Subject: Bolt screwing station for pivot arms

Hello,

We fit out assembly cells for a maker of adjustable hospital beds. For its pivot arms we need a bolt screwing station: one bench with a small press, a greasing point and an electric screwdriver, worked by one person. We would take 12 a year. Each runs two shifts in a dry hall, about 300 sets a shift.

A set has three pieces. A pivot block stands on a spigot 32 mm across and 8 mm long, and is 38 mm high once its pin is pressed in, which takes at least 1.6 kN. A hub with a 120 mm flange gets a 0.5 cm³ dab of grease on the end of its boss, 64 mm across and 15 mm deep. An arm 217 mm long, its head 113 by 67 mm and its neck 43 mm wide and flush with one edge of the head, outer corners rounded to 18 mm, takes bolts anywhere on its top, at 2 to 4.9 N m. Parts should be handled between 700 and 1,250 mm above the floor.

The bay is 1,150 mm wide, 1,300 mm deep and 2,400 mm high, with the tool parked. The floor takes 450 kg. There is 230 V on a 16 A socket, and air at 6 bar that can reach 7. We anchor with M12, and we hang our own light bins and scanners on the station without drilling or welding.

People will stand on anything low at the front (1 kN) and lean on the screwdriver (100 N, any way). No hand may get into the press from any side while it closes; ISO 13855 and ISO 13854 apply.

We can pay up to 30,000 euros each. We take it that you have the usual machine builder's shop, with machining, welding and sheet work, and suppliers for castings, mouldings, extrusions and coating.

Regards,
Project purchasing

The designer's answer:

**What the three tasks load**

The press must give 1.6 kN at 6 bar, and everything in its path must stand what it gives at 7 bar. The screwdriver brings 4.9 N m about a vertical axis, and a leaning operator brings 100 N at its grip. A foot on the floor rail brings 1 kN. Twelve stations a year pay for jigs, but not for dies or moulds.

**Only the press goes behind the guard**

One guard round all three tasks looks simplest, but the greasing and bolting places are loaded by hand, and every reach would then go through the press's safeguard. The guard therefore encloses the press alone. The greasing fixture hangs on the guard's front, and the nest for the arm stands at the right front corner.

The control cabinet hangs behind the frame. On the side it would make the station 960 + 234 = 1,194 mm wide, more than the bay.

**A press that keeps its force to itself**

A C-frame gives open access but bends under load, and still needs a separate ram guide. Four 25 mm hardened pillars carry the pull straight and guide the ram as well. A 63 mm cylinder gives 3,117 mm² × 0.6 MPa = 1,870 N; a 50 mm one gives 1,178 N and fails. At 7 bar the force is 2,182 N.

That force runs from the crown plate down the pillars into the table, and back up through the anvil, so the uprights never feel it. Over the 490 mm pillar span the moment is 2,182 × 490 / 4 = 267 N m. The 25 mm crown plate sees 7 MPa at its bored middle. Below, a 40 mm tube lies under the press centre. Taking the whole moment without help from the table top, it reaches about 77 MPa.

The ram plate is aluminium, 13 kg where steel would be 37 kg, because it must reverse quickly. Crown and ram plates are laser cut, then each has its pillar seats bored in one set-up; four holes in each hold it on the mill. The stroke is 150 mm and ends on two screws. The punch then stands 30 mm above the anvil, which with the anvil's 8 mm cup makes the 38 mm block.

**Stopping before a hand arrives**

Light curtain 15 ms, relay 20, valve 30 and reversal 35 make 100 ms. ISO 13855 then asks for 200 mm behind the curtain and 410 mm from the two palm buttons. The anvil's edge lies 275 and 450 mm away. The front pillars' feet stand only 144 mm behind the curtain, where a fist can still close round one. The ram's bushings therefore have their flanges under the ram plate and stop 104 mm above the feet, where ISO 13854 asks 100 mm for a fist. With the flanges on top they would hang 84 mm below the plate and leave 28 mm.

The other sides are closed by 5 mm panes in slotted aluminium profile, with skirts below the sills. The panes and the roof are polycarbonate, milled to size. Acrylic costs less and leaves the laser with a clean edge, but it cracks under a blow that polycarbonate survives, and a broken pane bares the press. A small door on the right reaches the cylinder's hand release and is interlocked. If the air is dumped, a 3 kN rod brake holds the ram.

**Taking the screw torque out of the wrist**

A servo gantry with a bolt feeder would drive the bolts alone, but its axes and drives come on top of the same screwdriver, and the price rules it out. A tool hung from a balancer is cheapest, but 4.9 N m on a 48 mm grip is 204 N at the palm.

So the tool sits on an arm that swings and lifts on a 25 mm column. The torque becomes a side force of 4.9 / 0.595 = 8 N at full reach and 15 N drawn in. A spring balancer carries the weight. Its rope pulls on a ring that turns in the carriage, so the rope stays plumb over the whole swing.

Two 12 mm rods, 34 mm apart, give 270 mm of reach; a single round rod would let the tool roll. Leaning down on the tool with 100 N at full reach puts 100 × 333 / 2 = 16.7 N m in each rod. The rods run 43 mm beside the tool, so it also twists the pair: 100 × 43 / 34 = 126 N sideways on each, or 35 N m over 275 mm. Together that is about 230 MPa, which hardened shafting takes. The worst lean for the column is sideways, with the arm against its rear stop: 178 N at 571 mm above the socket gives 66 MPa.

**Holding the hub and the arm**

The arm lies in a milled acetal nest that won't mark it, in a pocket 1 mm larger than the arm each way. The hub's flange rests on three acetal pegs, with its boss 1 mm above the grease nozzle. A bought metering valve gives 0.1 to 2 cm³, fed by an air-driven pump in a box behind the legs.

**Frame and sheet for twelve a year**

The frame is welded from 40 mm steel tube with 2 mm walls, sawn and drilled in jigs. Bolted profile throughout would need a drilled and tapped joint wherever two bars meet. Rows of 12 mm holes in uprights and top arms take the buyer's own fittings. Where the station's own screws cross a tube, welded-in sleeves keep the walls from crushing.

The table top is 12 mm plate, 78 kg. A 30 mm bed would weigh 194 kg and bring the station to about 476 kg. Boxes are laser cut and folded sheet.

**Bought parts, air and leads**

Cylinder, valves, curtain, screwdriver, balancer, ball bushings, pump and controls are stock articles. The screwdriver gives 0.3 N m per ampere, so 4.9 N m needs 16 A; its supply gives 18 A for a second. Leads cross the table in lanes and pass the guard through notches. The screwdriver's signal lead hangs in a loop that pays out 415 mm, where the arm takes at most 350 mm.

**Building and servicing it**

The frame is welded and coated, then takes the table top and the rear boxes. Pillars, ram and crown follow, and only then are the pillar feet tightened, so that they settle to the ram. Three guard walls are finished aside and slid round the press. Column, arm and leads come last. A cover on the pump box opens it for filling.

**Check against the brief**

- Twelve a year: met; no piece needs a die or mould.
- Two shifts of 300 sets: to be tested. Ball guides and hardened tools serve it.
- Press force: met, 1.87 kN at 6 bar.
- Arm: met by size, 217 mm in a 218 mm pocket. Block: met in height, 30 + 8 = 38 mm. Its spigot and the anvil's cup are both 32 mm, so the buyer must still give the spigot's tolerance before the cup is sized. Hub and grease dab: to be tested.
- Bolts anywhere on the arm: met with nothing spare. The pocket's farthest point is 594 mm from the column, and the reach is 595 mm. Tolerances are covered only because a bolt's centre lies inside the arm's edge.
- Torque: met, 2 to 4.9 N m.
- Handling height: met, from 790 mm at the anvil to 1,136 mm at the pegs.
- Bay: met, about 1,040 wide, 1,171 deep and 2,168 mm high.
- Mass: met by estimate, 360 kg; to be weighed.
- 230 V, 16 A socket: met, a 6 A breaker feeds everything.
- 7 bar: met for the cylinder, rated 10 bar, and the grease hose, 20 × 7 = 140 of 400 bar. The other air parts' ratings have to be confirmed.
- Anchors: met, two 13.5 mm holes in each foot.
- Own fittings: met for light ones, as the hole rows have no sleeves.
- Foot load: met by sum, 121 MPa in the floor cross rail.
- Lean: missed by sum, and still to be tested. A downward lean makes about 230 MPa in the reach rods, but a sideways push at the tool's top, 148 mm above their middle, twists them harder: 100 × 148 / 34 = 435 N on each, and with the bending about 800 MPa, too much for the shafting's soft core. They must be 20 mm thick, for 800 × (12 / 20)³ = 173 MPa, with a larger bush block and, as they add 1.15 kg to an arm of about 5.2 kg, a balancer for more than 6 kg. The ball bushings fail too: 50 mm apart, the front one on each rod takes 435 × 340 / 50 = 2,958 N, against a static rating of about 780 N, or 1,370 N in the 20 mm size. The new block must set them much farther apart without costing reach. The rods' place has still to be worked out: ball bushings for them are 32 mm across, which at 34 mm apart leaves 2 mm of block between the two, and today's rods already pass only 10 mm under the balancer's hook.
- Hands and ISO distances: met at the front pillars, where a fist has 104 mm under the bushing. At the anvil they are met on the calculated 100 ms, which must be measured on the first machine. On the upstroke they are missed: a broken curtain sends the ram up, and the nut on its coupling stops 14 mm under the crown plate. The coupling needs a guard over its whole travel, or 100 mm of room above that nut.
- Price: not costed, so 30,000 euros isn't shown; parts and labour must be priced before release. The hand-guided arm, the tube frame and the stock cylinder serve it.

Weak spots remain. Changing a pane means loosening its post. The reach rods are uncovered, and the guard door opens fully only with the arm lowered.

The model that follows doesn't have the thicker rods with their larger bush block and stronger balancer yet, nor the mended coupling gap. No station should be built from it before they are in.

design.py (build123d, millimetres) builds the pieces and their assembly, and ends with product, the parts list, where each made piece names the folder of its shop programs. Its other words: bodies: what moves as one, the first standing still; joins: how the copies of a body hold; joints: a tree, each at 0 in the pose drawn; after: joints that move first; holds_by: the pair that keeps a setting, or hand, or load; stops: copies that meet at the end of a range; couples: gears, screws, belts and cables; cables: drawn only; order: each copy with the way it comes from, and how far; show: about six seconds of the product at work; carries: the load of its use; yearly: how many are made in a year; spec: the ratings, loads, sizes and flows of such a product; turn: leaves its place by turning; drives: what moves each axis; tools: tool points with their payload; unit: two parts of one bought reducer or screw. Part 1 of 6:

FILE: design.py
"""Bolt screwing station: a guarded pillar press, a greasing fixture and a screwdriver on a reaction arm, on one bench.

x runs from the operator's edge to the rear, y from the door side to the left, z up from the floor.
"""

import math
from collections import defaultdict
from contextlib import contextmanager
from typing import NamedTuple

from build123d import *


UP, DOWN, REAR, FRONT, LEFT, RIGHT = (0, 0, 1), (0, 0, -1), (1, 0, 0), (-1, 0, 0), (0, 1, 0), (0, -1, 0)

# ---------------------------------------------------------------- Screws and holes

PITCH = {4: 0.7, 5: 0.8, 6: 1, 8: 1.25, 10: 1.5, 12: 1.75}
CLEARANCE = {4: 4.5, 5: 5.5, 6: 6.6, 8: 9, 10: 11, 12: 13.5}
CAP_HEAD = {4: (7, 4, 3), 5: (8.5, 5, 4), 6: (10, 6, 5), 8: (13, 8, 6), 10: (16, 10, 8)}  # ISO 4762: across, high, key
BUTTON_HEAD = {4: (7.6, 2.2, 2.5), 5: (9.5, 2.75, 3), 6: (10.5, 3.3, 4), 8: (14, 4.4, 5)}  # ISO 7380
SUNK_HEAD = {8: (17.92, 4.96, 5)}  # ISO 10642
CLINCH_HOLE = {5: 6.4, 6: 8.7}
LARGE_WASHER = (24, 8.4, 2)  # ISO 7093 M8
DOWEL_D, DOWEL_L, DOWEL_PRESS, DOWEL_SLIP, DOWEL_RELIEF = 8, 20, 7.97, 8.02, 8.3
CLIP_REACH, CLIP_T, CLIP_UNDER = 11, 1, 0.6  # a cable clip, from its screw to the cable
BUMPER_D, BUMPER_H = 16, 4  # self-adhesive
LEAD_IN = 0.5
EDGE_BREAK = 0.4  # at 45 degrees, on cut edges that a hand meets


class Bore(NamedTuple):
    """A hole from its mouth inward. kind: cut (by an earlier step), drill, tap or ream; sink, far_sink: 90 degree mouths; seat: a wider first step."""

    at: tuple
    along: tuple
    d: float
    depth: float
    kind: str = "drill"
    sink: float = 0
    seat: tuple = ()
    blind: bool = False
    pitch: float = 0
    far_sink: float = 0


class Hatch(NamedTuple):
    """An opening with round corners in an upright sheet."""

    at: tuple
    along: tuple
    width: float
    height: float
    radius: float


def level(points, z):
    return [(x, y, z) for x, y in points]


def around(x, y, points):
    return [(x + u, y + v) for u, v in points]


def corners(dx, dy, x=0, y=0):
    return [(x + i * dx / 2, y + j * dy / 2) for i in (-1, 1) for j in (-1, 1)]


def ring(d, count=4, start=45, x=0, y=0):
    turns = [math.radians(start + 360 * k / count) for k in range(count)]
    return [(x + d / 2 * math.cos(a), y + d / 2 * math.sin(a)) for a in turns]


def drilled(d, points, depth, along=DOWN, **more):
    return [Bore(p, along, d, depth, **more) for p in points]


def pierced(d, points, thickness):
    return drilled(d, level(points, thickness), thickness, kind="cut")


def clear(size, points, depth, along=DOWN, **more):
    return drilled(CLEARANCE[size], points, depth, along, **more)


def sunk(size, points, depth, along=DOWN):
    return clear(size, points, depth, along, sink=SUNK_HEAD[size][0])


def tapped(size, points, depth, along=DOWN, pitch=0, **more):
    return drilled(size, points, depth, along, kind="tap", pitch=pitch or PITCH[size], **more)


def reamed(d, points, depth, along=DOWN, **more):
    return drilled(d, points, depth, along, kind="ream", sink=round(d) + 2 * LEAD_IN, **more)


def located(points, depth, along=DOWN):
    """Over two dowels: the first places the piece, the second only clocks it."""
    return reamed(DOWEL_SLIP, points[:1], depth, along) + drilled(DOWEL_RELIEF, points[1:], depth, along)


def crosswise(d, places, size, along):
    """Holes right through a bar of that size, at places along its length."""
    return drilled(d, [(-along[0] * size / 2, -along[1] * size / 2, z) for z in places], size, along)


def deburred(holes):
    """Through holes with both mouths broken."""
    return [h._replace(sink=h.sink or h.d + 2 * EDGE_BREAK, far_sink=round(h.d) + 2 * EDGE_BREAK) for h in holes]


# ---------------------------------------------------------------- Bench

DEPTH, WIDTH, HEIGHT = 900, 960, 2100
TUBE, TUBE_R, FLAT_TUBE = 40, 4, 25
TUBE_WALL = 2
TABLE_Z, TABLE_T = 720, 12
RAIL_TOP = TABLE_Z - TABLE_T
FOOT_L, FOOT_W, FOOT_T, FOOT_OUT = 110, 72, 6, 28
CAP_T = 3
ROW_D = 12
SIDE_Y = (TUBE / 2, WIDTH - TUBE / 2)
REAR_X = DEPTH - TUBE / 2
CROSS_L, SIDE_L = WIDTH - 2 * TUBE, DEPTH - 2 * TUBE
CANOPY_X, LAMP_X, CANOPY_Z = 73, 550, HEIGHT - TUBE / 2
REAR_BAR_Z, BOX_RAIL_Z, REAR_POST_Y = 1980, 480, 220
CABINET_RAIL_Z = (980, 1720)
DISC_D, DISC_T = 200, 5
APRON_H, APRON_T = RAIL_TOP - TUBE - BOX_RAIL_Z - TUBE / 2, 2
APRON_PORT = (330, 120)  # tubes to the greasing fixture
APRON_HOLE_D, APRON_HOLE_AT, SPARE_HOLE_Z = 8, (150, 10), 1550
UPRIGHT_ROW = [CANOPY_Z - 102.5 * k for k in range(13)] + [RAIL_TOP - TUBE / 2, 580, BOX_RAIL_Z, 40]
CANOPY_ROW = [25 + 119 * k for k in range(6)]
LAMP_L, LAMP_W, LAMP_H, LAMP_BOLTS = 860, 84, 42, (120, WIDTH / 2, WIDTH - 120)
LAMP_WALL = 2

# ---------------------------------------------------------------- Press

PRESS_X, PRESS_Y = 520, 565
PILLARS = corners(270, 490)
PILLAR_D, SEAT_D = 25, 25.03  # ground h6 shafting, and its sliding seat
FLANGE_D, FLANGE_T, FLANGE_BOLTS = 90, 10, ring(68)
SOCKET_D, SOCKET_H, SOCKET_FLOOR = 42, 78, 30  # the bushings stop 104 above the sockets; ISO 13854 asks 100 for a fist
FOOT_SPIGOT_D, FOOT_WEB = 25, 15
PILLAR_Z = TABLE_Z + SOCKET_FLOOR
PLATEN_L, PLATEN_W, PLATEN_R = 400, 600, 10
RAM_Z, RAM_T, RAM_STROKE = 1060, 20, 150
CROWN_Z, CROWN_T, CROWN_SEAT = 1325, 25, 5
PILLAR_L = CROWN_Z + CROWN_SEAT - PILLAR_Z
BUSH_D, BUSH_L, BUSH_FLANGE_D, BUSH_FLANGE_T, BUSH_BOLTS = 40, 112, 62, 8, ring(51)  # LMF25LUU
BUSH_HEAD_SEAT = 5
CHEEK_L, CHEEK_T, CHEEK_H, CHEEK_Y, CHEEK_BOLTS = 200, 20, 105, 150, (-70, 70)
BRIDGE_T = 20
BRIDGE_Z = RAM_Z + RAM_T + CHEEK_H
CYLINDER_BORE, CYLINDER_SIDE, CYLINDER_L, CYLINDER_CAP = 63, 75, 281, 36  # ISO 15552, 160 stroke
CYLINDER_BOLTS, CYLINDER_SPIGOT, PISTON_ROD_D, ROD_OUT, ROD_THREAD = corners(56.5, 56.5), 45, 20, 37, 32
ROD_LOCK_L = 90
COUPLING_L, COUPLING_STUD = 70, 46
BOLSTER_L, BOLSTER_W, BOLSTER_T = 160, 240, 20
BOLSTER_BOLTS, BOLSTER_DOWELS = corners(120, 200), [(-60, -60), (60, 60)]
SPIGOT_D, SPIGOT_L, SPIGOT_PLAY = 20, 8, 0.04
PUNCH_D, PUNCH_H, ANVIL_D, ANVIL_H, ANVIL_CUP = 25, 90, 50, 50, (32, 8)  # tooling for work 38 high
TOOL_ROOT = 1.2
STOP_POSTS, STOP_POST_D, STOP_POST_H = [(0, -95), (0, 95)], 25, 145
STOP_SCREW_L, STOP_HEAD = 40, 6.4
SENSOR_H, SENSOR_FOOT, SENSOR_W, SENSOR_T, SENSOR_Z, SENSOR_BOLTS = 100, 62, 30, 6, 85, (34, 50)
RAM_SENSOR, ANVIL_SENSOR = (-129, 95, FRONT), (100, 0, REAR)  # each bracket's heel, and the way its foot points
SENSOR_DEEP, SIGHT_HOLE = 42, 30  # the height sensor looks down through the ram at the table
REGULATOR_AT, REGULATOR_BOLTS = (-60, -215), [(-32, 0), (32, 0)]
PRESS_VALVE_AT, PRESS_VALVE_BOLTS, PRESS_VALVE = (130, 125), [(-43, 0), (43, 0)], (70, 64, 56)
PRESS_COIL, PRESS_COIL_Y, AIR_PORT_UP = (40, 28, 38), (-16, 16), 36
RAM_CLIP = (PLATEN_L / 2 - 16, RAM_SENSOR[1] - CLIP_REACH)
TOOLING_HOLES = corners(300, 300)  # hold the platens on the mill

FLANGE_HOLES = clear(8, level(FLANGE_BOLTS, FLANGE_T), FLANGE_T)
PILLAR_FOOT_HOLES = (reamed(SEAT_D, [(0, 0, SOCKET_H)], SOCKET_H - SOCKET_FLOOR, blind=True) + FLANGE_HOLES
                     + clear(10, [(0, 0, -SPIGOT_L)], SPIGOT_L + SOCKET_FLOOR, UP, seat=(18, SPIGOT_L + SOCKET_FLOOR - FOOT_WEB)))


def flanged_profile(d, height, seat=SPIGOT_D):
    """A press tool or a pillar foot: a spigot for that seat, the flange and the body."""
    spigot = (seat - SPIGOT_PLAY) / 2
    return [(spigot, -SPIGOT_L), (spigot, 0), (FLANGE_D / 2, 0), (FLANGE_D / 2, FLANGE_T), (d / 2, FLANGE_T), (d / 2, height)]


def plain_profile(d, length):
    return [(d / 2, 0), (d / 2, length)]


def end_taps(size, length, depth):
    return tapped(size, [(0, 0, 0)], depth, UP, blind=True) + tapped(size, [(0, 0, length)], depth, blind=True)


def bracket_bolts(x, y, way):
    return [(x + way[0] * reach, y) for reach in SENSOR_BOLTS]


PILLAR_FOOT = flanged_profile(SOCKET_D, SOCKET_H, FOOT_SPIGOT_D)
PUNCH, ANVIL = flanged_profile(PUNCH_D, PUNCH_H), flanged_profile(ANVIL_D, ANVIL_H)
ANVIL_HOLES = reamed(ANVIL_CUP[0], [(0, 0, ANVIL_H)], ANVIL_CUP[1], blind=True) + FLANGE_HOLES
PILLAR, PILLAR_HOLES = plain_profile(PILLAR_D, PILLAR_L), end_taps(10, PILLAR_L, 24)
STOP_POST = plain_profile(STOP_POST_D, STOP_POST_H)
STOP_POST_HOLES = tapped(8, [(0, 0, 0)], 20, UP, blind=True) + tapped(10, [(0, 0, STOP_POST_H)], 30, pitch=1, blind=True)
CHEEK_PATTERN = [(x, y) for x in CHEEK_BOLTS for y in (-CHEEK_Y, CHEEK_Y)]
CHEEK_HOLES = [hole for y, way in ((-CHEEK_H / 2, LEFT), (CHEEK_H / 2, RIGHT))
               for hole in tapped(8, [(x, y, CHEEK_T / 2) for x in CHEEK_BOLTS], 20, way, blind=True)]
BRIDGE_HOLES = clear(8, level(CHEEK_PATTERN, BRIDGE_T), BRIDGE_T) + tapped(16, [(0, 0, BRIDGE_T)], BRIDGE_T, pitch=1.5)
RAM_PLATE_HOLES = (reamed(BUSH_D, level(PILLARS, 0), RAM_T, UP) + reamed(SPIGOT_D, [(0, 0, RAM_T)], RAM_T)
                   + tapped(5, [(x + u, y + v, RAM_T) for x, y in PILLARS for u, v in BUSH_BOLTS] + level(bracket_bolts(*RAM_SENSOR), RAM_T), RAM_T)
                   + tapped(4, level([RAM_CLIP], RAM_T), 10, blind=True) + tapped(8, level(FLANGE_BOLTS, RAM_T), RAM_T)
                   + clear(8, level(CHEEK_PATTERN + TOOLING_HOLES, RAM_T), RAM_T)
                   + pierced(SIGHT_HOLE, [(RAM_SENSOR[0] + SENSOR_DEEP / 2, RAM_SENSOR[1])], RAM_T))
CROWN_PLATE_HOLES = (reamed(SEAT_D, level(PILLARS, 0), CROWN_SEAT, UP, blind=True) + clear(10, level(PILLARS, 0), CROWN_T, UP)
                     + reamed(CYLINDER_SPIGOT, [(0, 0, 0)], CROWN_T, UP) + clear(8, level(CYLINDER_BOLTS + TOOLING_HOLES, 0), CROWN_T, UP)
                     + tapped(6, level(around(*REGULATOR_AT, REGULATOR_BOLTS) + around(*PRESS_VALVE_AT, PRESS_VALVE_BOLTS), 0), CROWN_T, UP))
BOLSTER_HOLES = (reamed(SPIGOT_D, [(0, 0, BOLSTER_T)], BOLSTER_T) + located(level(BOLSTER_DOWELS, 0), BOLSTER_T, UP)
                 + tapped(8, level(FLANGE_BOLTS, BOLSTER_T), BOLSTER_T) + clear(8, level(BOLSTER_BOLTS, BOLSTER_T), BOLSTER_T)
                 + sunk(8, level(STOP_POSTS, 0), BOLSTER_T, UP))
SENSOR_BRACKET = dict(path=[(0, SENSOR_H), (0, 0), (SENSOR_FOOT, 0)], thickness=SENSOR_T, radius=8, height=SENSOR_W,
                      holes=drilled(12.5, [(0, SENSOR_Z, SENSOR_W / 2)], SENSOR_T, REAR) + clear(5, [(x, 0, SENSOR_W / 2) for x in SENSOR_BOLTS], SENSOR_T,
                              LEFT))

# ---------------------------------------------------------------- Guard

PROFILE, PROFILE_R, SLOT, LIP, SLOT_DEPTH, CORE_D = 30, 2, 8.2, 2.2, 9, 6.8  # 30 x 30 profile, slot 8
CAVITY_W, CAVITY_STRAIGHT = 16.5, 5.2
HALF = PROFILE / 2
GUARD_FRONT, GUARD_REAR, GUARD_RIGHT, GUARD_LEFT = 190, 820, 190, 940  # centre lines
SILL_Z, MID_Z, TOP_Z = 775, 1310, 1880
STIFFENER_Z, ROOF_Z, ROOF_T = MID_Z - PROFILE, TOP_Z + HALF, 5
CURTAIN_X, LEFT_POST_X, HINGE_POST_X, PANEL_POST_Y = GUARD_FRONT + PROFILE, 300, 560, 435
JAMB_Y, LEFT_STILE_X = (300, 830), LEFT_POST_X + 20
SHORT_POSTS = [(CURTAIN_X, GUARD_RIGHT), (CURTAIN_X, GUARD_LEFT), (LEFT_POST_X, GUARD_LEFT)] + [(GUARD_FRONT, y) for y in JAMB_Y]
GUARD_POSTS = [(x, y) for x in (GUARD_FRONT, GUARD_REAR) for y in (GUARD_RIGHT, GUARD_LEFT)] + SHORT_POSTS
KEY_HOLE = 6.5  # for the key that tightens a joint's screw
UPPER_H, LOWER_H, SHORT_POST_L = TOP_Z - MID_Z - PROFILE, MID_Z - SILL_Z - PROFILE, MID_Z - HALF - TABLE_Z
SKIRT_H = SILL_Z - HALF - TABLE_Z - SLOT_DEPTH  # clear strips that keep a hand from under the sills
DOOR_GAP = 3
DOOR_X = (GUARD_FRONT + PROFILE + DOOR_GAP, HINGE_POST_X - PROFILE - DOOR_GAP)
DOOR_Z = (MID_Z + PROFILE + DOOR_GAP, TOP_Z - PROFILE - DOOR_GAP)
END_CAP_T, END_CAP_PIN = 2, 8
DOOR_RAIL_X, DOOR_RAIL_L = DOOR_X[0] - HALF + END_CAP_T, DOOR_X[1] - DOOR_X[0] + PROFILE - 2 * END_CAP_T
HINGE_X, HINGE_Z = (DOOR_X[1] + HINGE_POST_X) / 2, (1417, 1779)
HINGE_W, HINGE_H, HINGE_T, HINGE_AXIS, HINGE_REACH, HINGE_PITCH = 28, 48, 5, 6, (PROFILE + DOOR_GAP) / 2, 28
HANDLE_Z, HANDLE_PITCH, HANDLE_OUT, HANDLE_W = 1594, 94, 42, 20
INTERLOCK_X, INTERLOCK_PITCH, INTERLOCK_T, INTERLOCK_GAP = 330, 40, 14, 1  # the striker never touches the switch
DOOR_STOP_X, DOOR_STOP_W, DOOR_STOP_H, DOOR_STOP_T, DOOR_STOP_PITCH, DOOR_STOP_HEEL = 262, 44, 45, 8, 24, 12
DOOR_STOP_HOLES = clear(5, [(s * DOOR_STOP_PITCH / 2, 0, DOOR_STOP_T) for s in (-1, 1)], DOOR_STOP_T)
DOOR_BUMPER_OUT = 150  # from the hinge, where the open door meets the column head
PANE_T, PANE_SIDE, PANE_TOP, PANE_NOTCH = 5, 6, 6, 5  # a pane stands on its slot's floor and can grow by 3 upward and 4 across
GLAZING_L, GLAZING_BACK, GLAZING_SQUEEZE = 460, 1, 0.15  # rubber channels that grip the pane and the slot's lips
BRACKET_LEG, BRACKET_T, BRACKET_RIB, BRACKET_BOLT = 28, 4, 3, 18
CONDUIT_D, CONDUIT_HOLE, CONDUIT_Y, CONDUIT_Z, ROOF_PORT_X = 22, 42, 370, 1635, 275
NETWORK_D, NETWORK_HOLE, NETWORK_Y = 6, 20, CONDUIT_Y - 45
ROOF_BOLTS = [(x, y) for x in (GUARD_FRONT, GUARD_REAR) for y in (260, 870)]
NAME_PLATE_Y, NAME_PLATE_L, NAME_PLATE_H, NAME_PLATE_T, NAME_PLATE_PITCH = 592, 284, 30, 2, 260
TIE_PLATE_L, TIE_PLATE_H, TIE_PLATE_T, TIE_PLATE_PITCH = 98, 44, 2, 70
# The field spans the opening from 5 above the table to the mid rail. The nearest gap that closes, at the anvil, lies 275 behind it.
# Curtain 15, relay 20, press valve 30 and reversal 35 ms: ISO 13855 asks 200 there, and 410 from the palm buttons, which have 450.
CURTAIN_L, CURTAIN_W, CURTAIN_DEEP, CURTAIN_OFF, CURTAIN_END, CURTAIN_LUG = 570, 28, 35, 25, 5, 34
CURTAIN_Z, CURTAIN_OUT = TABLE_Z + CURTAIN_END, CURTAIN_OFF + CURTAIN_DEEP / 2
CURTAIN_Y, CURTAIN_EAR = (GUARD_RIGHT + HALF + CURTAIN_OUT, GUARD_LEFT - HALF - CURTAIN_OUT), MID_Z - CURTAIN_Z - CURTAIN_L
CURTAIN_FOOT_BOLTS = [(CURTAIN_X + CURTAIN_LUG, y) for y in CURTAIN_Y]


def between(a, b):
    """The clear length between two profiles on these centre lines."""
    return b - a - PROFILE


def core_taps(*ends):
    return [Bore((0, 0, z), DOWN if z else UP, 8, 22, "tap", pitch=PITCH[8]) for z in ends]


def rail(length, key_holes=()):
    return length, core_taps(0, length) + crosswise(KEY_HOLE, key_holes, PROFILE, LEFT)


POST_KEY_HOLES = [z - TABLE_Z for z in (SILL_Z, STIFFENER_Z, MID_Z, TOP_Z)]
PROFILES = {
    "Corner post": (ROOF_Z - TABLE_Z, core_taps(0) + crosswise(KEY_HOLE, POST_KEY_HOLES, PROFILE, REAR) + crosswise(KEY_HOLE, POST_KEY_HOLES, PROFILE, LEFT)),
    "Short post": (SHORT_POST_L, core_taps(0, SHORT_POST_L) + crosswise(KEY_HOLE, [SILL_Z - TABLE_Z], PROFILE, REAR)),
    "Upper stile": rail(UPPER_H),
    "Long guard rail": rail(between(GUARD_RIGHT, GUARD_LEFT), [y - GUARD_RIGHT - HALF for y in (*JAMB_Y, PANEL_POST_Y)]),
    "Side guard rail": rail(between(GUARD_FRONT, GUARD_REAR), [x - GUARD_FRONT - HALF for x in (CURTAIN_X, LEFT_POST_X, LEFT_STILE_X, HINGE_POST_X)]),
    "Right sill": rail(between(CURTAIN_X, GUARD_REAR)),
    "Left sill": rail(between(LEFT_POST_X, GUARD_REAR)),
    "Door stile": rail(between(*DOOR_Z)),
    "Door rail": (DOOR_RAIL_L, crosswise(KEY_HOLE, [x - DOOR_RAIL_X for x in DOOR_X], PROFILE, LEFT)),
}
PANES = {  # the opening that each fills
    "Right panel": (between(CURTAIN_X, GUARD_REAR), between(SILL_Z, STIFFENER_Z)),
    "Right window": (between(HINGE_POST_X, GUARD_REAR), UPPER_H),
    "Door window": (between(*DOOR_X), between(*DOOR_Z)),
    "Left panel": (between(LEFT_POST_X, GUARD_REAR), LOWER_H),
    "Left top panel": (between(LEFT_STILE_X, GUARD_REAR), UPPER_H),
    "Left window": (between(GUARD_FRONT, LEFT_STILE_X), UPPER_H),
    "Left strip": (between(CURTAIN_X, LEFT_POST_X), SHORT_POST_L - SLOT_DEPTH),
    "Front strip": (between(GUARD_RIGHT, JAMB_Y[0]), SHORT_POST_L - SLOT_DEPTH),
    "Front window": (between(PANEL_POST_Y, GUARD_LEFT), UPPER_H),
    "Console window": (between(GUARD_RIGHT, PANEL_POST_Y), UPPER_H),
    "Rear panel": (between(GUARD_RIGHT, GUARD_LEFT), LOWER_H),
    "Rear window": (between(GUARD_RIGHT, GUARD_LEFT), UPPER_H),
    "Left skirt": (between(LEFT_POST_X, GUARD_REAR), SKIRT_H),
    "Right skirt": (between(CURTAIN_X, GUARD_REAR), SKIRT_H),
    "Rear skirt": (between(GUARD_RIGHT, GUARD_LEFT), SKIRT_H),
}
NOTCH_H, WIDE_NOTCH, NARROW_NOTCH, NOTCH_IN = 8, 64, 20, 31  # for leads on the table; a narrow one lies that far from the side wall
LANES_Y, LANES_SHIFT = 269, 12  # the leads step aside to pass the rear post
AIR_TUBE_X, AIR_TUBE_Z = [GUARD_REAR - 40 - 16 * k for k in range(2)], TABLE_Z + 22

# ---------------------------------------------------------------- Console

CONSOLE_W, CONSOLE_H, CONSOLE_R, CONSOLE_Y, CONSOLE_Z = 290, 310, 11.5, CONDUIT_Y, 1520
CONSOLE_T, CONSOLE_WALL_T, CONSOLE_ROOM, GASKET_T, GASKET_FREE, GASKET_W, GASKET_RIM = 3, 1.2, 70, 2, 3, 9, 2  # foam is squeezed by a third
CONSOLE_BACK_X = GUARD_FRONT - HALF - CONSOLE_T
CONSOLE_FACE_X = CONSOLE_BACK_X - CONSOLE_ROOM - CONSOLE_T
CONSOLE_SPACERS = corners(CONSOLE_W - 32, CONSOLE_H - 32)
CONSOLE_BOLTS = [(PANEL_POST_Y - CONSOLE_Y, z) for z in (-115, 0, 115)]
CONSOLE_WALL = dict(path=[(CONSOLE_W / 2, 0), (CONSOLE_W / 2, CONSOLE_H / 2), (-CONSOLE_W / 2, CONSOLE_H / 2), (-CONSOLE_W / 2, 0)],
                    thickness=CONSOLE_WALL_T, radius=CONSOLE_R - CONSOLE_WALL_T, height=CONSOLE_ROOM - GASKET_T, holes=[])
BEZEL, SCREEN, PANEL_BODY, PANEL_UP = (268, 160, 8), (194, 92), (236, 130, 32), 28
PANEL_BOLTS = corners(252, 146)
CONTROL_D, CONTROL_HOLE, CONTROL_UP, CONTROL_PITCH = 22, 22.5, -103, 54
CONTROLS = [(CONTROL_PITCH * k, CONTROL_UP) for k in (2, 1, 0, -1, -2)]

# ---------------------------------------------------------------- Greasing fixture, nest, button boxes

GREASER, GREASER_Z, GREASER_TOP, GREASER_T, GREASER_SHEET = 140, 955, 1108, 10, 1.5
GREASER_X, GREASER_Y = GUARD_FRONT - HALF - GREASER / 2, GUARD_RIGHT - HALF + GREASER / 2
GREASER_IN = GREASER - 2 * GREASER_SHEET
GREASER_BACK_H = GREASER_TOP - GREASER_T - GREASER_Z
GREASER_BOLTS = corners(JAMB_Y[0] - GUARD_RIGHT, 90)
GREASER_EDGE_BOLTS = [(GREASER / 2 - GREASER_T / 2, y) for y in (-50, 0, 50)]
PEGS, PEG_D, PEG_H = ring(96, 3, 38), 28, 28
NOZZLE_D, NOZZLE_H, NOZZLE_BORE = 60, 12, 3
GREASER_SENSOR = (42, -20)
COVER_SCREWS = [((-GREASER / 2, 0), FRONT), ((0, -GREASER / 2), RIGHT), ((0, GREASER / 2), LEFT)]
PEG, PEG_HOLES = plain_profile(PEG_D, PEG_H), tapped(6, [(0, 0, 0)], 18, UP, blind=True)
NOZZLE = plain_profile(NOZZLE_D, NOZZLE_H)
NOZZLE_HOLES = tapped(6, [(0, 0, NOZZLE_H)], NOZZLE_H)


def against(way):
    return tuple(-v for v in way)


GREASER_BACK_HOLES = (clear(5, level(GREASER_BOLTS, GREASER_T), GREASER_T, seat=(10, 6))
                      + tapped(5, [(y, GREASER_BACK_H / 2, GREASER_T / 2) for _, y in GREASER_EDGE_BOLTS], 13, RIGHT, blind=True))
GREASER_DECK_HOLES = (clear(5, level(GREASER_EDGE_BOLTS, GREASER_T), GREASER_T) + clear(6, level(PEGS, GREASER_T), GREASER_T)
                      + tapped(10, [(0, 0, GREASER_T)], GREASER_T) + tapped(12, [(*GREASER_SENSOR, GREASER_T)], GREASER_T, pitch=1)
                      + [hole for _, way in COVER_SCREWS for hole in tapped(4, [(way[0] * GREASER_IN / 2, way[1] * GREASER_IN / 2, GREASER_T / 2)], 11,
                              against(way), blind=True)])
GREASER_COVER = dict(path=[(GREASER / 2, GREASER / 2), (-GREASER / 2, GREASER / 2), (-GREASER / 2, -GREASER / 2), (GREASER / 2, -GREASER / 2)],
                     thickness=GREASER_SHEET, radius=2, height=GREASER_TOP - GREASER_Z,
                     holes=[Bore((*at, GREASER_BACK_H + GREASER_T / 2), against(way), 5, GREASER_SHEET) for at, way in COVER_SCREWS])

NEST_X, NEST_Y, NEST_PLATE_L, NEST_PLATE_W, NEST_BASE_T, NEST_PLATE_T = 180, 85, 300, 168, 8, 12
NEST_POSTS, NEST_POST_D, NEST_POST_H = corners(240, 116, -15), 18, 72
NEST_BASE_BOLTS, NEST_DOWELS = corners(160, 80, -15), [(-75, -19), (25, -19)]
NEST_L, NEST_W, NEST_H, NEST_SHIFT = 250, 148, 96, (-20, 9)
NEST_HEAD, NEST_NECK, NEST_CORNER = (114, 68), (218, 44), (-128, -41)  # the pocket's two parts share their front right corner; the bit reaches all of it
NEST_POCKETS = [((NEST_CORNER[0] + length / 2, NEST_CORNER[1] + width / 2), length, width) for length, width in (NEST_HEAD, NEST_NECK)]
NEST_POCKET_R, NEST_POCKET_DEPTH = 16, 40
NEST_SENSOR = (NEST_CORNER[0] + NEST_NECK[0], NEST_CORNER[1] + NEST_NECK[1] - NEST_POCKET_R - 1)  # at the neck's end, beside the parked bit
NEST_REAR_WALL = NEST_SHIFT[0] + NEST_L / 2 - NEST_SENSOR[0]
NEST_BOLTS = [(-108, -7), (-40, -7), (65, -19)]
NEST_BOLT_SEAT, NEST_SENSOR_Z = 36, 76
NEST_Z = TABLE_Z + NEST_BASE_T + NEST_POST_H + NEST_PLATE_T
TAG_L, TAG_H, TAG_T, TAG_PITCH, TAG_X, TAG_Z = 100, 16, 2, 86, -78, 84
NEST_POST, NEST_POST_HOLES = plain_profile(NEST_POST_D, NEST_POST_H), end_taps(8, NEST_POST_H, 20)
NEST_BASE_HOLES = (sunk(8, level(NEST_POSTS, 0), NEST_BASE_T, UP) + clear(6, level(NEST_BASE_BOLTS, NEST_BASE_T), NEST_BASE_T)
                   + located(level(NEST_DOWELS, 0), NEST_BASE_T, UP))
NEST_PLATE_HOLES = (sunk(8, level(NEST_POSTS, NEST_PLATE_T), NEST_PLATE_T) + tapped(8, level(NEST_BOLTS, NEST_PLATE_T), NEST_PLATE_T)
                    + reamed(DOWEL_PRESS, level(NEST_DOWELS, NEST_PLATE_T), NEST_PLATE_T))
NEST_FLOOR = NEST_H - NEST_POCKET_DEPTH
NEST_HOLES = (clear(8, level(NEST_BOLTS, NEST_FLOOR), NEST_FLOOR, seat=(LARGE_WASHER[0] + 1, NEST_FLOOR - NEST_BOLT_SEAT)) + located(level(NEST_DOWELS,
        NEST_FLOOR), NEST_FLOOR)
              + tapped(12, [(NEST_SENSOR[0] + NEST_REAR_WALL, NEST_SENSOR[1], NEST_SENSOR_Z)], NEST_REAR_WALL + 1, FRONT, pitch=1)
              + tapped(4, [(TAG_X + s * TAG_PITCH / 2, NEST_SHIFT[1] - NEST_W / 2, TAG_Z) for s in (-1, 1)], 9.5, LEFT, blind=True))

BUTTON_BOX, BUTTON_BASE_H, BUTTON_BOX_H, BUTTON_WALL, BUTTON_X = 90, 24, 50, 3, 45
PALM_Y, KEY_Y, PALM_D, PALM_TRAVEL = (362, 862), 262, 50, 4
BUTTON_BOLTS = [(22, -22), (22, 22)]

# ---------------------------------------------------------------- Reaction arm; x and y of its blocks count from the column

COLUMN_X, COLUMN_Y, COLUMN_L = 645, 58, 980
LIFT, SWING, REACH = (-235, 80), (-10, 149), 270  # travels
CARRIAGE_Z, CARRIAGE_H, CARRIAGE_W, CARRIAGE_FRONT, CARRIAGE_REAR = 1236, 112, 56, -68, 38
CARRIAGE_NOSE = (30, 26)
ARM_Z, BEAM_H, BEAM_T, BEAM_FRONT, BEAM_REAR = 1289, 84, 8, -262, -28
ARM_UP = ARM_Z - CARRIAGE_Z
BEAM_BOLTS = corners(20, 48, -48, -4)
# The rope pulls on a ring that turns in a slot of the carriage, so it stays plumb as the arm swings
SWIVEL_D, SWIVEL_W, SWIVEL_PRESS, SWIVEL_SHOULDER = 52, 10, 0.02, 48  # 3808-2RS, 40 x 52 x 10
SPACER_D, SPACER_T = 44, 5
SWIVEL_Z = CARRIAGE_Z + BUSH_L - BUSH_FLANGE_T - SPACER_T - SWIVEL_W / 2
SWIVEL_SLOT, SWIVEL_SLOT_END = [SWIVEL_Z + s * (SWIVEL_W / 2 + SPACER_T) for s in (-1, 1)], -32
HANGER_D, HANGER_T, HANGER_TONGUE, HANGER_REACH, HANGER_BLEND = 60, 18, 20, 52, 9
BLOCK_L, BLOCK_T, BLOCK_BOLTS = 80, 30, (15, 40, 65)
ROD_D, ROD_SEAT, ROD_PITCH, ROD_Y, RODS_UP = 12, (12.2, 5), 34, -CARRIAGE_W / 2 - BLOCK_T / 2, -6  # the rods pass under the hook
ROD_UP = (RODS_UP - ROD_PITCH / 2, RODS_UP + ROD_PITCH / 2)
SLIDE_BUSH_D, SLIDE_BUSH_L = 21, 30  # LM12UU
BUSH_SET_X = (SLIDE_BUSH_L / 2, BLOCK_L - SLIDE_BUSH_L / 2)
BLOCK_BUMPER, CLAMP_BUMPER = (-214, 20), 17  # the ends of the swing
WASHER_D, WASHER_T = 24, 5
HEAD_T, HEAD_Y, HEAD_GROOVE, HEAD_BOLTS = 18, (-58, -4), 2, (-28, -14)
HEAD_X, GROOVE_PLAY, HEAD_SIDE_TAPS = BEAM_FRONT - WASHER_T, 0.1, (-34, 34)
TAIL_T, TAIL_Y, TAIL_H = 6, (-54, -33), ROD_PITCH + WASHER_D
TAIL_X = BEAM_FRONT + BLOCK_L + REACH + WASHER_T + TAIL_T
ROD_L, ROD_SCREW_SEAT = TAIL_X - TAIL_T - HEAD_X + ROD_SEAT[1], HEAD_GROOVE + 6.5
TOOL_X, GRIP_D = -325, 48
CLAMP_W, CLAMP_T, CLAMP_Z, CLAMP_GAP, CLAMP_CAP, CLAMP_BOLTS = 108, 22, 1258, 1, 33, (-44, 44)
CLAMP_BACK = HEAD_X - HEAD_T + HEAD_GROOVE - TOOL_X
CLAMP_UP = CLAMP_Z + CLAMP_T / 2 - ARM_Z
COLLAR_T, COLLAR_W, COLLAR_BACK, COLLAR_SLIT, COLLAR_BOLT = 15, 40, -33, 3, -23
BUFFER_D, BUFFER_T = 58, 6
COLLAR_Z = (CARRIAGE_Z - BUSH_FLANGE_T + LIFT[0] - BUFFER_T - COLLAR_T, CARRIAGE_Z + CARRIAGE_H + BUFFER_T + LIFT[1])
MAST_X, MAST_W, MAST_H, MAST_SOCKET = (-26, 58), 44, 74, 54
MAST_CLIP = (25, 40)
MAST_Z = PILLAR_Z + COLUMN_L - MAST_SOCKET
HANGER_Z, PIN_THREAD = 1719, 10
PIN_D, PIN_L, PIN_STUD, PIN_GROOVE_AT, PIN_GROOVE, PIN_NECK, PIN_RELIEF = 16, 58, 17, 50, 8, 14, (7.7, 3)
EYE_BORE, EYE_WIRE = 22, 7
BALANCER_Z, BALANCER_R, BALANCER_TURN, DRUM_R = 1603, 75, -25, 48
HOOK_TOP = 1398

COLUMN, COLUMN_HOLES = plain_profile(PILLAR_D, COLUMN_L), end_taps(10, COLUMN_L, 24)
REACH_ROD, REACH_ROD_HOLES = plain_profile(ROD_D, ROD_L), end_taps(6, ROD_L, 14)
HANGER_PIN = [(PIN_THREAD / 2, -PIN_STUD), (PIN_THREAD / 2, 0), (PIN_D / 2, 0), (PIN_D / 2, PIN_L)]
HANGER_GROOVES = [(PIN_RELIEF[0], -PIN_RELIEF[1], 0), (PIN_NECK, PIN_GROOVE_AT - PIN_GROOVE / 2, PIN_GROOVE_AT + PIN_GROOVE / 2)]
HANGER_PIN_HOLES = tapped(8, [(0, 0, PIN_L)], 12, blind=True)
PIN_TAP = PIN_STUD + 2
CARRIAGE_HOLES = (reamed(BUSH_D, [(0, 0, 0)], CARRIAGE_H, UP) + tapped(5, level(BUSH_BOLTS, 0), 15, UP, blind=True)
                  + tapped(6, [(x, BEAM_T - CARRIAGE_W / 2, ARM_UP + z) for x, z in BEAM_BOLTS], 14, LEFT, blind=True))
HANGER_RING_HOLES = (drilled(SWIVEL_SHOULDER, [(0, 0, HANGER_T)], HANGER_T)
                     + reamed(SWIVEL_D - SWIVEL_PRESS, [(0, 0, HANGER_T)], (HANGER_T + SWIVEL_W) / 2, blind=True)
                     + tapped(PIN_THREAD, [(HANGER_REACH, 0, HANGER_T / 2)], PIN_TAP, FRONT, blind=True))
BEAM_HOLES = clear(6, level(BEAM_BOLTS + [(BEAM_FRONT + x, RODS_UP) for x in BLOCK_BOLTS], BEAM_T), BEAM_T)
BUSH_BLOCK_HOLES = (reamed(SLIDE_BUSH_D, [(0, y, BLOCK_T / 2) for y in ROD_UP], BLOCK_L, REAR)
                    + drilled(SLIDE_BUSH_D, [(BLOCK_L, y, BLOCK_T / 2) for y in ROD_UP], 1, FRONT, kind="cut", sink=SLIDE_BUSH_D + 2 * LEAD_IN)
                    + [hole for s, y in zip((-1, 1), ROD_UP)
                       for hole in tapped(5, [(x, s * BEAM_H / 2, BLOCK_T / 2) for x in BUSH_SET_X], (BEAM_H - SLIDE_BUSH_D) / 2 - s * y + 1.5, (0, -s, 0))]
                    + tapped(6, [(x, RODS_UP, 0) for x in BLOCK_BOLTS], BLOCK_T / 2, UP, blind=True)
                    + drilled(5, [(x, RODS_UP, BLOCK_T) for x in BLOCK_BOLTS], BLOCK_T / 2))
ROD_ENDS = [(-ROD_Y, y) for y in ROD_UP]
ROD_HEAD_HOLES = (clear(6, level(ROD_ENDS, HEAD_T), HEAD_T, seat=(11, ROD_SCREW_SEAT))
                  + clear(6, level(ROD_ENDS, 0), HEAD_T, UP, kind="cut", seat=ROD_SEAT)
                  + clear(5, [(-y, CLAMP_UP, 0) for y in HEAD_BOLTS], HEAD_T, UP, seat=(10, 6))
                  + tapped(4, [(-HEAD_Y[0], y, HEAD_T / 2) for y in HEAD_SIDE_TAPS], 8, FRONT, blind=True))
ROD_TAIL_HOLES = pierced(CLEARANCE[6], ROD_ENDS, TAIL_T)
CLAMP_SADDLE_HOLES = (tapped(6, [(CLAMP_GAP, y, CLAMP_T / 2) for y in CLAMP_BOLTS], 18, REAR, blind=True)
                      + tapped(5, [(CLAMP_BACK, y, CLAMP_T / 2) for y in HEAD_BOLTS], 12, FRONT, blind=True))
CLAMP_CAP_HOLES = clear(6, [(-CLAMP_CAP, y, CLAMP_T / 2) for y in CLAMP_BOLTS], CLAMP_CAP - CLAMP_GAP, REAR, seat=(11, 7))
COLLAR_HOLES = (reamed(SEAT_D, [(0, 0, COLLAR_T)], COLLAR_T)
                + tapped(6, [(COLLAR_BOLT, COLLAR_W / 2, COLLAR_T / 2)], COLLAR_W, RIGHT, seat=(CLEARANCE[6], COLLAR_W / 2)))
COLUMN_HEAD_HOLES = (reamed(SEAT_D, [(0, 0, 0)], MAST_SOCKET, UP, blind=True) + clear(10, [(0, 0, MAST_H)], MAST_H - MAST_SOCKET, seat=(18, 5))
                     + tapped(PIN_THREAD, [(MAST_X[1], 0, HANGER_Z - MAST_Z)], PIN_TAP, FRONT, blind=True)
                     + tapped(4, [(MAST_CLIP[0], -MAST_W / 2, MAST_CLIP[1])], 9, LEFT, blind=True))

# Screwdriver: heights count from the mouth of its 6.35 hexagon socket (ISO 1173 D 6.3)
DRIVER_Z, BIT_HEX, BIT_OUT, BIT_IN = 1146, 6.35, 60, 15
SHELL_ROWS = [(166, 48, 46, 20), (172, 52, 50, 17), (212, 53, 51, 17), (252, 52, 50, 17), (272, 48, 46, 17), (285, 36, 36, 14)]  # height, deep, wide, corner
SHELL_WALL, SHELL_SCREWS = 2.5, [(x, z) for x in (-15, 15) for z in (182, 236, 264)]
SPINDLE_D, SUN_D, PLANET_D, PLANET_H, STAGE_Z = 12, 7, 10.5, 9, (118, 136)  # pitch circles
RING_D = SUN_D + 2 * PLANET_D
STAGE_RATIO = 1 + RING_D / SUN_D
MOTOR_D, MOTOR_Z, MOTOR_L = 36, 150, 72
SLEEVE_END, BRUSH_Z = (-30, 10, 402), 186
SIGNAL_AT, SIGNAL_D, SIGNAL_L = (20, 0, 264), 8, 36  # M8 socket and plug, IEC 61076-2-104
LEAD_EYE_Z, LEAD_EYE_OUT, LEAD_CLIP_Z, LEAD_LOOP_Z = 1405, 20, 1200, 990  # the signal lead's loop pays out 415; the arm takes 350
LEAD_D, LEAD_LOOP_W = 4, 54  # the loop's width
LEAD_WEIGHT_D, LEAD_WEIGHT_L, LEAD_WEIGHT_BORE, LEAD_WEIGHT_R = 28, 28, 13, 3.5  # the bore passes the signal plug

SUPPLY_X, SUPPLY_Y, SUPPLY_Z, SUPPLY_SIZE = 574, 96, 764, (60, 150, 156)
SUPPLY_BRACKET_W, SUPPLY_BRACKET_T, SUPPLY_FOOT, SUPPLY_RISE = 72, 6, 112, 180
SUPPLY_FOOT_BOLTS, SUPPLY_BACK_BOLTS = [(-96, -20), (-96, 20), (-74, 0)], (80, 160)
SUPPLY_BRACKET = dict(path=[(-SUPPLY_FOOT, 0), (0, 0), (0, SUPPLY_RISE)], thickness=SUPPLY_BRACKET_T, radius=8, height=SUPPLY_BRACKET_W,
                      holes=clear(6, [(x, 0, SUPPLY_BRACKET_W / 2 + y) for x, y in SUPPLY_FOOT_BOLTS], SUPPLY_BRACKET_T, LEFT)
                      + clear(5, [(0, z, SUPPLY_BRACKET_W / 2) for z in SUPPLY_BACK_BOLTS], SUPPLY_BRACKET_T, FRONT))
SUPPLY_PLUGS = (-45, -12)
TROUGH_X, TROUGH_Y, TROUGH_L, TROUGH_W, TROUGH_H, TROUGH_PITCH = 805, 118, 100, 36, 34, 70

# ---------------------------------------------------------------- Boxes at the rear; their y counts from their right side

CABINET_X, CABINET_Y, CABINET_Z, CABINET_W, CABINET_H, CABINET_T = DEPTH + 3, 295, 1000, 600, 700, 1.5
CABINET_DEEP, CABINET_LIP, CABINET_DOOR_DEEP, DOOR_OVER, DOOR_PULL = 230, 25, 30, 6, 20
CABINET_FULL = CABINET_DEEP + GASKET_T + CABINET_T
CABINET_HINGE_AT = CABINET_FULL - CABINET_DOOR_DEEP - DOOR_GAP / 2
SEAL_IN, SEAL_W, LOCK_GRIP, DOOR_EARTH = 6, 8, 18, (520, 150)
KEEPER_T, KEEPER_W = LOCK_GRIP - GASKET_T - 2 * CABINET_T, 10
KEEPER_RAMP = [(20, 0), (5, 0), (-22, GASKET_FREE - GASKET_T), (-35, 4)]  # height and fall: the tongue squeezes the seal over 45 degrees
LUG_Y, LUG_W, LUG_L, LUG_T, LUG_HOLE = (385, 805), 40, 70, 3, 15
CABINET_HINGE_Z, ISOLATOR_Z, INLET_Z, INLET_X = (110, 590), 470, 330, 130
LOCK_Y, EARTH_AT, EARTH_WASHER = 52, (130, 230), (10, 5.3, 0.6)
GLAND_X, TOP_GLANDS, SPARE_ENTRIES, LAMP_GLAND, BOTTOM_GLANDS, GLAND_D = 45, (50,), (120, 195), 300, (80, 140), 32
NETWORK_GLAND, EARTH_GLAND, SMALL_GLAND_HOLE = (90, 50), (GLAND_X, 270), 12.5
CHASSIS_W, CHASSIS_H, CHASSIS_T, CHASSIS_OFF, CHASSIS_BOLTS = 530, 620, 4, 16, corners(500, 590)
DIN_L, DIN_ROWS, DUCT_ROWS, DIN_BOLTS = 500, (230, 40, -220), (135, -55), (-240, 0, 240)  # EN 60715, 35 x 7.5
DUCT_W, DUCT_H, DUCT_PITCH = 40, 70, 20
CABINET_BODY = dict(path=[(CABINET_DEEP, CABINET_W - CABINET_LIP), (CABINET_DEEP, CABINET_W), (0, CABINET_W), (0, 0), (CABINET_DEEP, 0),
                          (CABINET_DEEP, CABINET_LIP)],
                    thickness=CABINET_T, radius=CABINET_T, height=CABINET_H,
                    holes=drilled(CLINCH_HOLE[6], [(0, CABINET_W / 2 + y, CABINET_H / 2 + z) for y, z in CHASSIS_BOLTS], CABINET_T, REAR)
                    + drilled(CLINCH_HOLE[5], [(CABINET_HINGE_AT - HINGE_REACH, CABINET_W, z + s * HINGE_PITCH / 2) for z in CABINET_HINGE_Z
                                               for s in (-1, 1)], CABINET_T, RIGHT)
                    + drilled(CONTROL_HOLE, [(INLET_X, CABINET_W, ISOLATOR_Z)], CABINET_T, RIGHT) + drilled(GLAND_D + 0.5, [(INLET_X, CABINET_W, INLET_Z)],
                            CABINET_T, RIGHT)
                    + drilled(5, [(EARTH_AT[0], CABINET_W, EARTH_AT[1])], CABINET_T, RIGHT))
CABINET_DOOR = dict(path=[(0, -DOOR_PULL), (CABINET_DOOR_DEEP, -DOOR_PULL), (CABINET_DOOR_DEEP, CABINET_W + DOOR_OVER), (0, CABINET_W + DOOR_OVER)],
                    thickness=CABINET_T, radius=CABINET_T, height=CABINET_H - DOOR_GAP,
                    holes=drilled(CLINCH_HOLE[5], [(HALF, CABINET_W + DOOR_OVER, z - DOOR_GAP / 2 + s * HINGE_PITCH / 2) for z in CABINET_HINGE_Z
                                                   for s in (-1, 1)], CABINET_T, RIGHT)
                    + drilled(CONTROL_HOLE, [(CABINET_DOOR_DEEP, LOCK_Y, (CABINET_H - DOOR_GAP) / 2)], CABINET_T, FRONT)
                    + drilled(5, [(CABINET_DOOR_DEEP, DOOR_EARTH[0], DOOR_EARTH[1] - DOOR_GAP / 2)], CABINET_T, FRONT))
CHASSIS_HOLES = (pierced(CLEARANCE[6], CHASSIS_BOLTS, CHASSIS_T)
                 + tapped(4, [(x, y, CHASSIS_T) for y in DIN_ROWS + DUCT_ROWS for x in DIN_BOLTS], CHASSIS_T))

VALVE_PANEL_Z, VALVE_PANEL_H, VALVE_PANEL_W, VALVE_PANEL_DEEP, VALVE_PANEL_T = 1085, 445, 285, 72, 2
VALVE_PANEL_BOLTS = [(TUBE / 2, z) for z in (310, 355, 420)] + [(REAR_POST_Y, z) for z in (40, 420)]
AIR_UNIT_AT, AIR_UNIT_PITCH, MANIFOLD_AT, MANIFOLD_PITCH = (125, 340), 120, (70, 60), 48  # the filter bowl has 270 free under it
AIR_PARTS = {"Air unit": (*AIR_UNIT_AT, AIR_UNIT_PITCH), "Valve manifold": (*MANIFOLD_AT, MANIFOLD_PITCH)}
VALVE_STATIONS = (28, 0, -28)  # rod lock, metering valve and pump
VALVE_PANEL = dict(path=[(VALVE_PANEL_DEEP, VALVE_PANEL_W), (0, VALVE_PANEL_W), (0, 0), (VALVE_PANEL_DEEP, 0)], thickness=VALVE_PANEL_T, radius=2,
                   height=VALVE_PANEL_H,
                   holes=drilled(CLINCH_HOLE[6], [(0, y, z) for y, z in VALVE_PANEL_BOLTS], VALVE_PANEL_T, REAR)
                   + clear(5, [(0, y + s * pitch / 2, z) for y, z, pitch in AIR_PARTS.values() for s in (-1, 1)], VALVE_PANEL_T, REAR))
TERMINAL_BOX_Y, TERMINAL_BOX_Z, TERMINAL_BOX, TERMINAL_BOLT_Z = 205, 930, (170, 230, 62), (860, 1000)

PUMP_BOX_Z, PUMP_BOX_H, PUMP_BOX_W, PUMP_BOX_DEEP, PUMP_BOX_LIP, PUMP_BOX_T, PUMP_FLOOR_T = 48, 475, 650, 185, 50, 1.5, 3
PUMP_BOX_BOLTS = [(TUBE / 2, 110), (TUBE / 2, 430), (PUMP_BOX_W - PUMP_BOX_LIP / 2, BOX_RAIL_Z)]
PUMP_HATCH = Hatch((PUMP_BOX_DEEP, 375, 235), FRONT, 480, 440, 8)  # to fill the pump and to take it out
PUMP_COVER_W, PUMP_COVER_H, PUMP_COVER_BOLTS = 540, 464, corners(510, 350)
PUMP_COVER_NUTS = around(*PUMP_HATCH.at[1:], PUMP_COVER_BOLTS)

PUMP_BOX = dict(path=[(0, PUMP_BOX_LIP), (0, 0), (PUMP_BOX_DEEP, 0), (PUMP_BOX_DEEP, PUMP_BOX_W), (0, PUMP_BOX_W), (0, PUMP_BOX_W - PUMP_BOX_LIP)],
                thickness=PUMP_BOX_T, radius=PUMP_BOX_T, height=PUMP_BOX_H, hatches=[PUMP_HATCH],
                holes=drilled(CLINCH_HOLE[6], [(0, y, z - PUMP_BOX_Z) for y, z in PUMP_BOX_BOLTS], PUMP_BOX_T, REAR)
                + drilled(CLINCH_HOLE[6], [(PUMP_BOX_DEEP, y, z) for y, z in PUMP_COVER_NUTS], PUMP_BOX_T, FRONT))
PUMP_AT, PUMP_BOLTS, PUMP_PORT = (92, 250), corners(100, 110, -5, 65), (100, 110)
BARREL_D, BARREL_Z, BARREL_H, BARREL_PLATE, GREASE_H, TIE_RODS = 150, 120, 290, 160, 70, corners(140, 140)

# ---------------------------------------------------------------- Frame tubes and table top: length, section height, holes

CROSS_BOLT_Y, RIGHT_BOLT_X = (190, 400, 770), (130, 430, 780)
TABLE_BOLTS = [(x, y) for x in (TUBE / 2, PRESS_X) for y in CROSS_BOLT_Y] + [(x, TUBE / 2) for x in RIGHT_BOLT_X]
TABLE_PORT, TABLE_PORT_D = (130, 215), 32
UPRIGHT_HOLES = deburred(crosswise(ROW_D, [z - FOOT_T for z in UPRIGHT_ROW], TUBE, LEFT))
UPRIGHT_BOLT_Z = [VALVE_PANEL_Z + z for y, z in VALVE_PANEL_BOLTS if y == TUBE / 2] + [z for y, z in PUMP_BOX_BOLTS if y == TUBE / 2]
REAR_POST_BOLT_Z = [VALVE_PANEL_Z + z for y, z in VALVE_PANEL_BOLTS if y == REAR_POST_Y] + list(TERMINAL_BOLT_Z)
CABINET_RAIL_Y = REAR_POST_Y + TUBE / 2
MIDDLE_HOLE = deburred(crosswise(ROW_D, [SIDE_L / 2], TUBE, REAR))
FRAME_M6, FRAME_M8, FRAME_TAP = 12.1, 14, 16  # holes for the welded-in sleeves
CRUSH_SLEEVES = {FRAME_M6: ("Small crush sleeve", 12, 7), FRAME_M8: ("Large crush sleeve", 14, 10), FRAME_TAP: ("Tapped sleeve", 16, 8)}
SLEEVE_TAP = tapped(8, [(0, 0, TUBE)], 22, blind=True)
TUBES = {
    "Front leg": (RAIL_TOP - FOOT_T, TUBE, deburred(crosswise(ROW_D, [RAIL_TOP - TUBE / 2 - FOOT_T], TUBE, LEFT))),
    "Right upright": (HEIGHT - FOOT_T, TUBE, UPRIGHT_HOLES + crosswise(FRAME_M6, [z - FOOT_T for z in UPRIGHT_BOLT_Z], TUBE, REAR)
                      + drilled(CLEARANCE[6], [(-TUBE / 2, 0, SPARE_HOLE_Z - FOOT_T)], TUBE_WALL, REAR)),
    "Left upright": (HEIGHT - FOOT_T, TUBE, UPRIGHT_HOLES),
    "Rear post": (REAR_BAR_Z - TUBE / 2 - RAIL_TOP, TUBE, crosswise(FRAME_M6, [z - RAIL_TOP for z in REAR_POST_BOLT_Z], TUBE, REAR)),
    "Right rail": (SIDE_L, TUBE, MIDDLE_HOLE + crosswise(FRAME_TAP, [x - TUBE for x in RIGHT_BOLT_X], TUBE, LEFT)),
    "Left rail": (SIDE_L, TUBE, MIDDLE_HOLE + crosswise(FRAME_M8, [x - TUBE for x, y in GUARD_POSTS if y == GUARD_LEFT], TUBE, LEFT)),
    "Table rail": (CROSS_L, TUBE, crosswise(FRAME_TAP, [y - TUBE for y in CROSS_BOLT_Y], TUBE, LEFT)),
    "Cross rail": (CROSS_L, TUBE, []),
    "Lamp rail": (CROSS_L, TUBE, crosswise(FRAME_M6, [y - TUBE for y in LAMP_BOLTS], TUBE, LEFT)),
    "Box rail": (CROSS_L, TUBE, crosswise(FRAME_M6, [PUMP_BOX_BOLTS[-1][0] - TUBE], TUBE, REAR)),
    "Cabinet rail": (WIDTH - TUBE - CABINET_RAIL_Y, TUBE, crosswise(FRAME_M8, [y - CABINET_RAIL_Y for y in LUG_Y], TUBE, REAR)),
    "Canopy arm": (DEPTH - TUBE - CANOPY_X, TUBE, deburred(crosswise(ROW_D, CANOPY_ROW, TUBE, REAR))),
    "Floor side rail": (SIDE_L, FLAT_TUBE, MIDDLE_HOLE),
    "Floor cross rail": (CROSS_L, FLAT_TUBE, []),
}
FEET_AT = around(PRESS_X, PRESS_Y, PILLARS) + [(COLUMN_X, COLUMN_Y)]
SUPPLY_TABLE_BOLTS = around(SUPPLY_X + SUPPLY_BRACKET_T, SUPPLY_Y, SUPPLY_FOOT_BOLTS)
TROUGH_BOLTS = [(TROUGH_X + s * TROUGH_PITCH / 2, TROUGH_Y) for s in (-1, 1)]
STRAP_SOCKET_AT, STRAP_SOCKET_PITCH = (0, 630, TABLE_Z - TABLE_T / 2), 70
STRAP_SOCKET_BOLTS = [(0, STRAP_SOCKET_AT[1] + s * STRAP_SOCKET_PITCH / 2, STRAP_SOCKET_AT[2]) for s in (-1, 1)]
LOOP_X = GUARD_REAR - 30
LOOP_CLIP, MAINS_CLIP, TABLE_EARTH = (LOOP_X - CLIP_REACH, 630), (712, TROUGH_Y - CLIP_REACH), (850, CABINET_Y + EARTH_GLAND[1])
TABLE_OPEN_HOLES = deburred(
    tapped(8, level([p for x, y in FEET_AT for p in around(x, y, FLANGE_BOLTS)] + around(PRESS_X, PRESS_Y, BOLSTER_BOLTS), TABLE_T), TABLE_T)
    + tapped(6, level(around(NEST_X, NEST_Y, NEST_BASE_BOLTS) + SUPPLY_TABLE_BOLTS, TABLE_T), TABLE_T)
    + tapped(5, level(around(PRESS_X, PRESS_Y, bracket_bolts(*ANVIL_SENSOR)) + TROUGH_BOLTS + CURTAIN_FOOT_BOLTS + [TABLE_EARTH], TABLE_T), TABLE_T)
    + tapped(4, level([LOOP_CLIP, MAINS_CLIP], TABLE_T), TABLE_T)
    + reamed(DOWEL_PRESS, level(around(NEST_X, NEST_Y, NEST_DOWELS) + around(PRESS_X, PRESS_Y, BOLSTER_DOWELS), TABLE_T), TABLE_T)
    + reamed(FOOT_SPIGOT_D, level(FEET_AT, TABLE_T), TABLE_T))
TABLE_HOLES = (pierced(TABLE_PORT_D, [TABLE_PORT], TABLE_T) + sunk(8, level(TABLE_BOLTS, TABLE_T), TABLE_T) + clear(8, level(GUARD_POSTS, TABLE_T), TABLE_T)
               + TABLE_OPEN_HOLES + tapped(4, [(x, y, z - RAIL_TOP) for x, y, z in STRAP_SOCKET_BOLTS], 9, REAR, blind=True)
               + clear(5, level([p for y in (*PALM_Y, KEY_Y) for p in around(BUTTON_X, y, BUTTON_BOLTS)], TABLE_T), TABLE_T))


# ================================================================ Features

ON_END = (Align.CENTER, Align.CENTER, Align.MIN)
CUT = Mode.SUBTRACT


def block(x, y, z, mode=Mode.ADD):
    with Locations((x[0], y[0], z[0])):
        Box(x[1] - x[0], y[1] - y[0], z[1] - z[0], align=Align.MIN, mode=mode)


def boss(d, start, length, along=UP, mode=Mode.ADD):
    with Locations(Plane(start, z_dir=along)):
        Cylinder(d / 2, length, align=ON_END, mode=mode)


def pad(length, width, radius, z, at=(0, 0), mode=Mode.ADD):
    """A rectangle with round corners, from z[0] to z[1]."""
    with BuildSketch(Plane.XY.offset(z[0])) as outline:
        with Locations(at):
            RectangleRounded(length, width, radius)
    extrude(outline.sketch, z[1] - z[0], mode=mode)


def hexagon(flats, z, mode=Mode.ADD):
    with BuildSketch(Plane.XY.offset(z[0])) as outline:
        RegularPolygon(flats / 2, 6, major_radius=False)
    extrude(outline.sketch, z[1] - z[0], mode=mode)


def prism(points, length, plane=Plane.XY, radius=0, mode=Mode.ADD):
    with BuildSketch(plane) as outline:
        Polygon(*points, align=None)
        if radius:
            fillet(outline.vertices(), radius)
    extrude(outline.sketch, length, dir=plane.z_dir, mode=mode)


def spin(points, mode=Mode.ADD):
    """Revolves a half section, given as (radius, height), about z."""
    with BuildSketch(Plane.XZ) as half:
        Polygon(*points, align=None)
    revolve(half.sketch, Axis.Z, mode=mode)


def drill(holes):
    """Cuts the holes, like ones together."""
    patterns = defaultdict(list)
    for hole in holes:
        patterns[hole._replace(at=(), along=())].append(Plane(hole.at, z_dir=hole.along))
    for hole, mouths in patterns.items():
        with Locations(*mouths):
            Cylinder(hole.d / 2, hole.depth, align=ON_END, mode=CUT)
            if hole.kind == "tap" and hole.blind:
                Cylinder(tap_drill(hole) / 2, hole.depth + 3 * hole.pitch, align=ON_END, mode=CUT)
            if hole.sink:
                Cone(hole.sink / 2, hole.d / 2, (hole.sink - hole.d) / 2, align=ON_END, mode=CUT)
            if hole.far_sink:
                cone = (hole.far_sink - hole.d) / 2
                with Locations((0, 0, hole.depth - cone)):
                    Cone(hole.d / 2, hole.far_sink / 2, cone, align=ON_END, mode=CUT)
            if hole.seat:
                Cylinder(hole.seat[0] / 2, hole.seat[1], align=ON_END, mode=CUT)
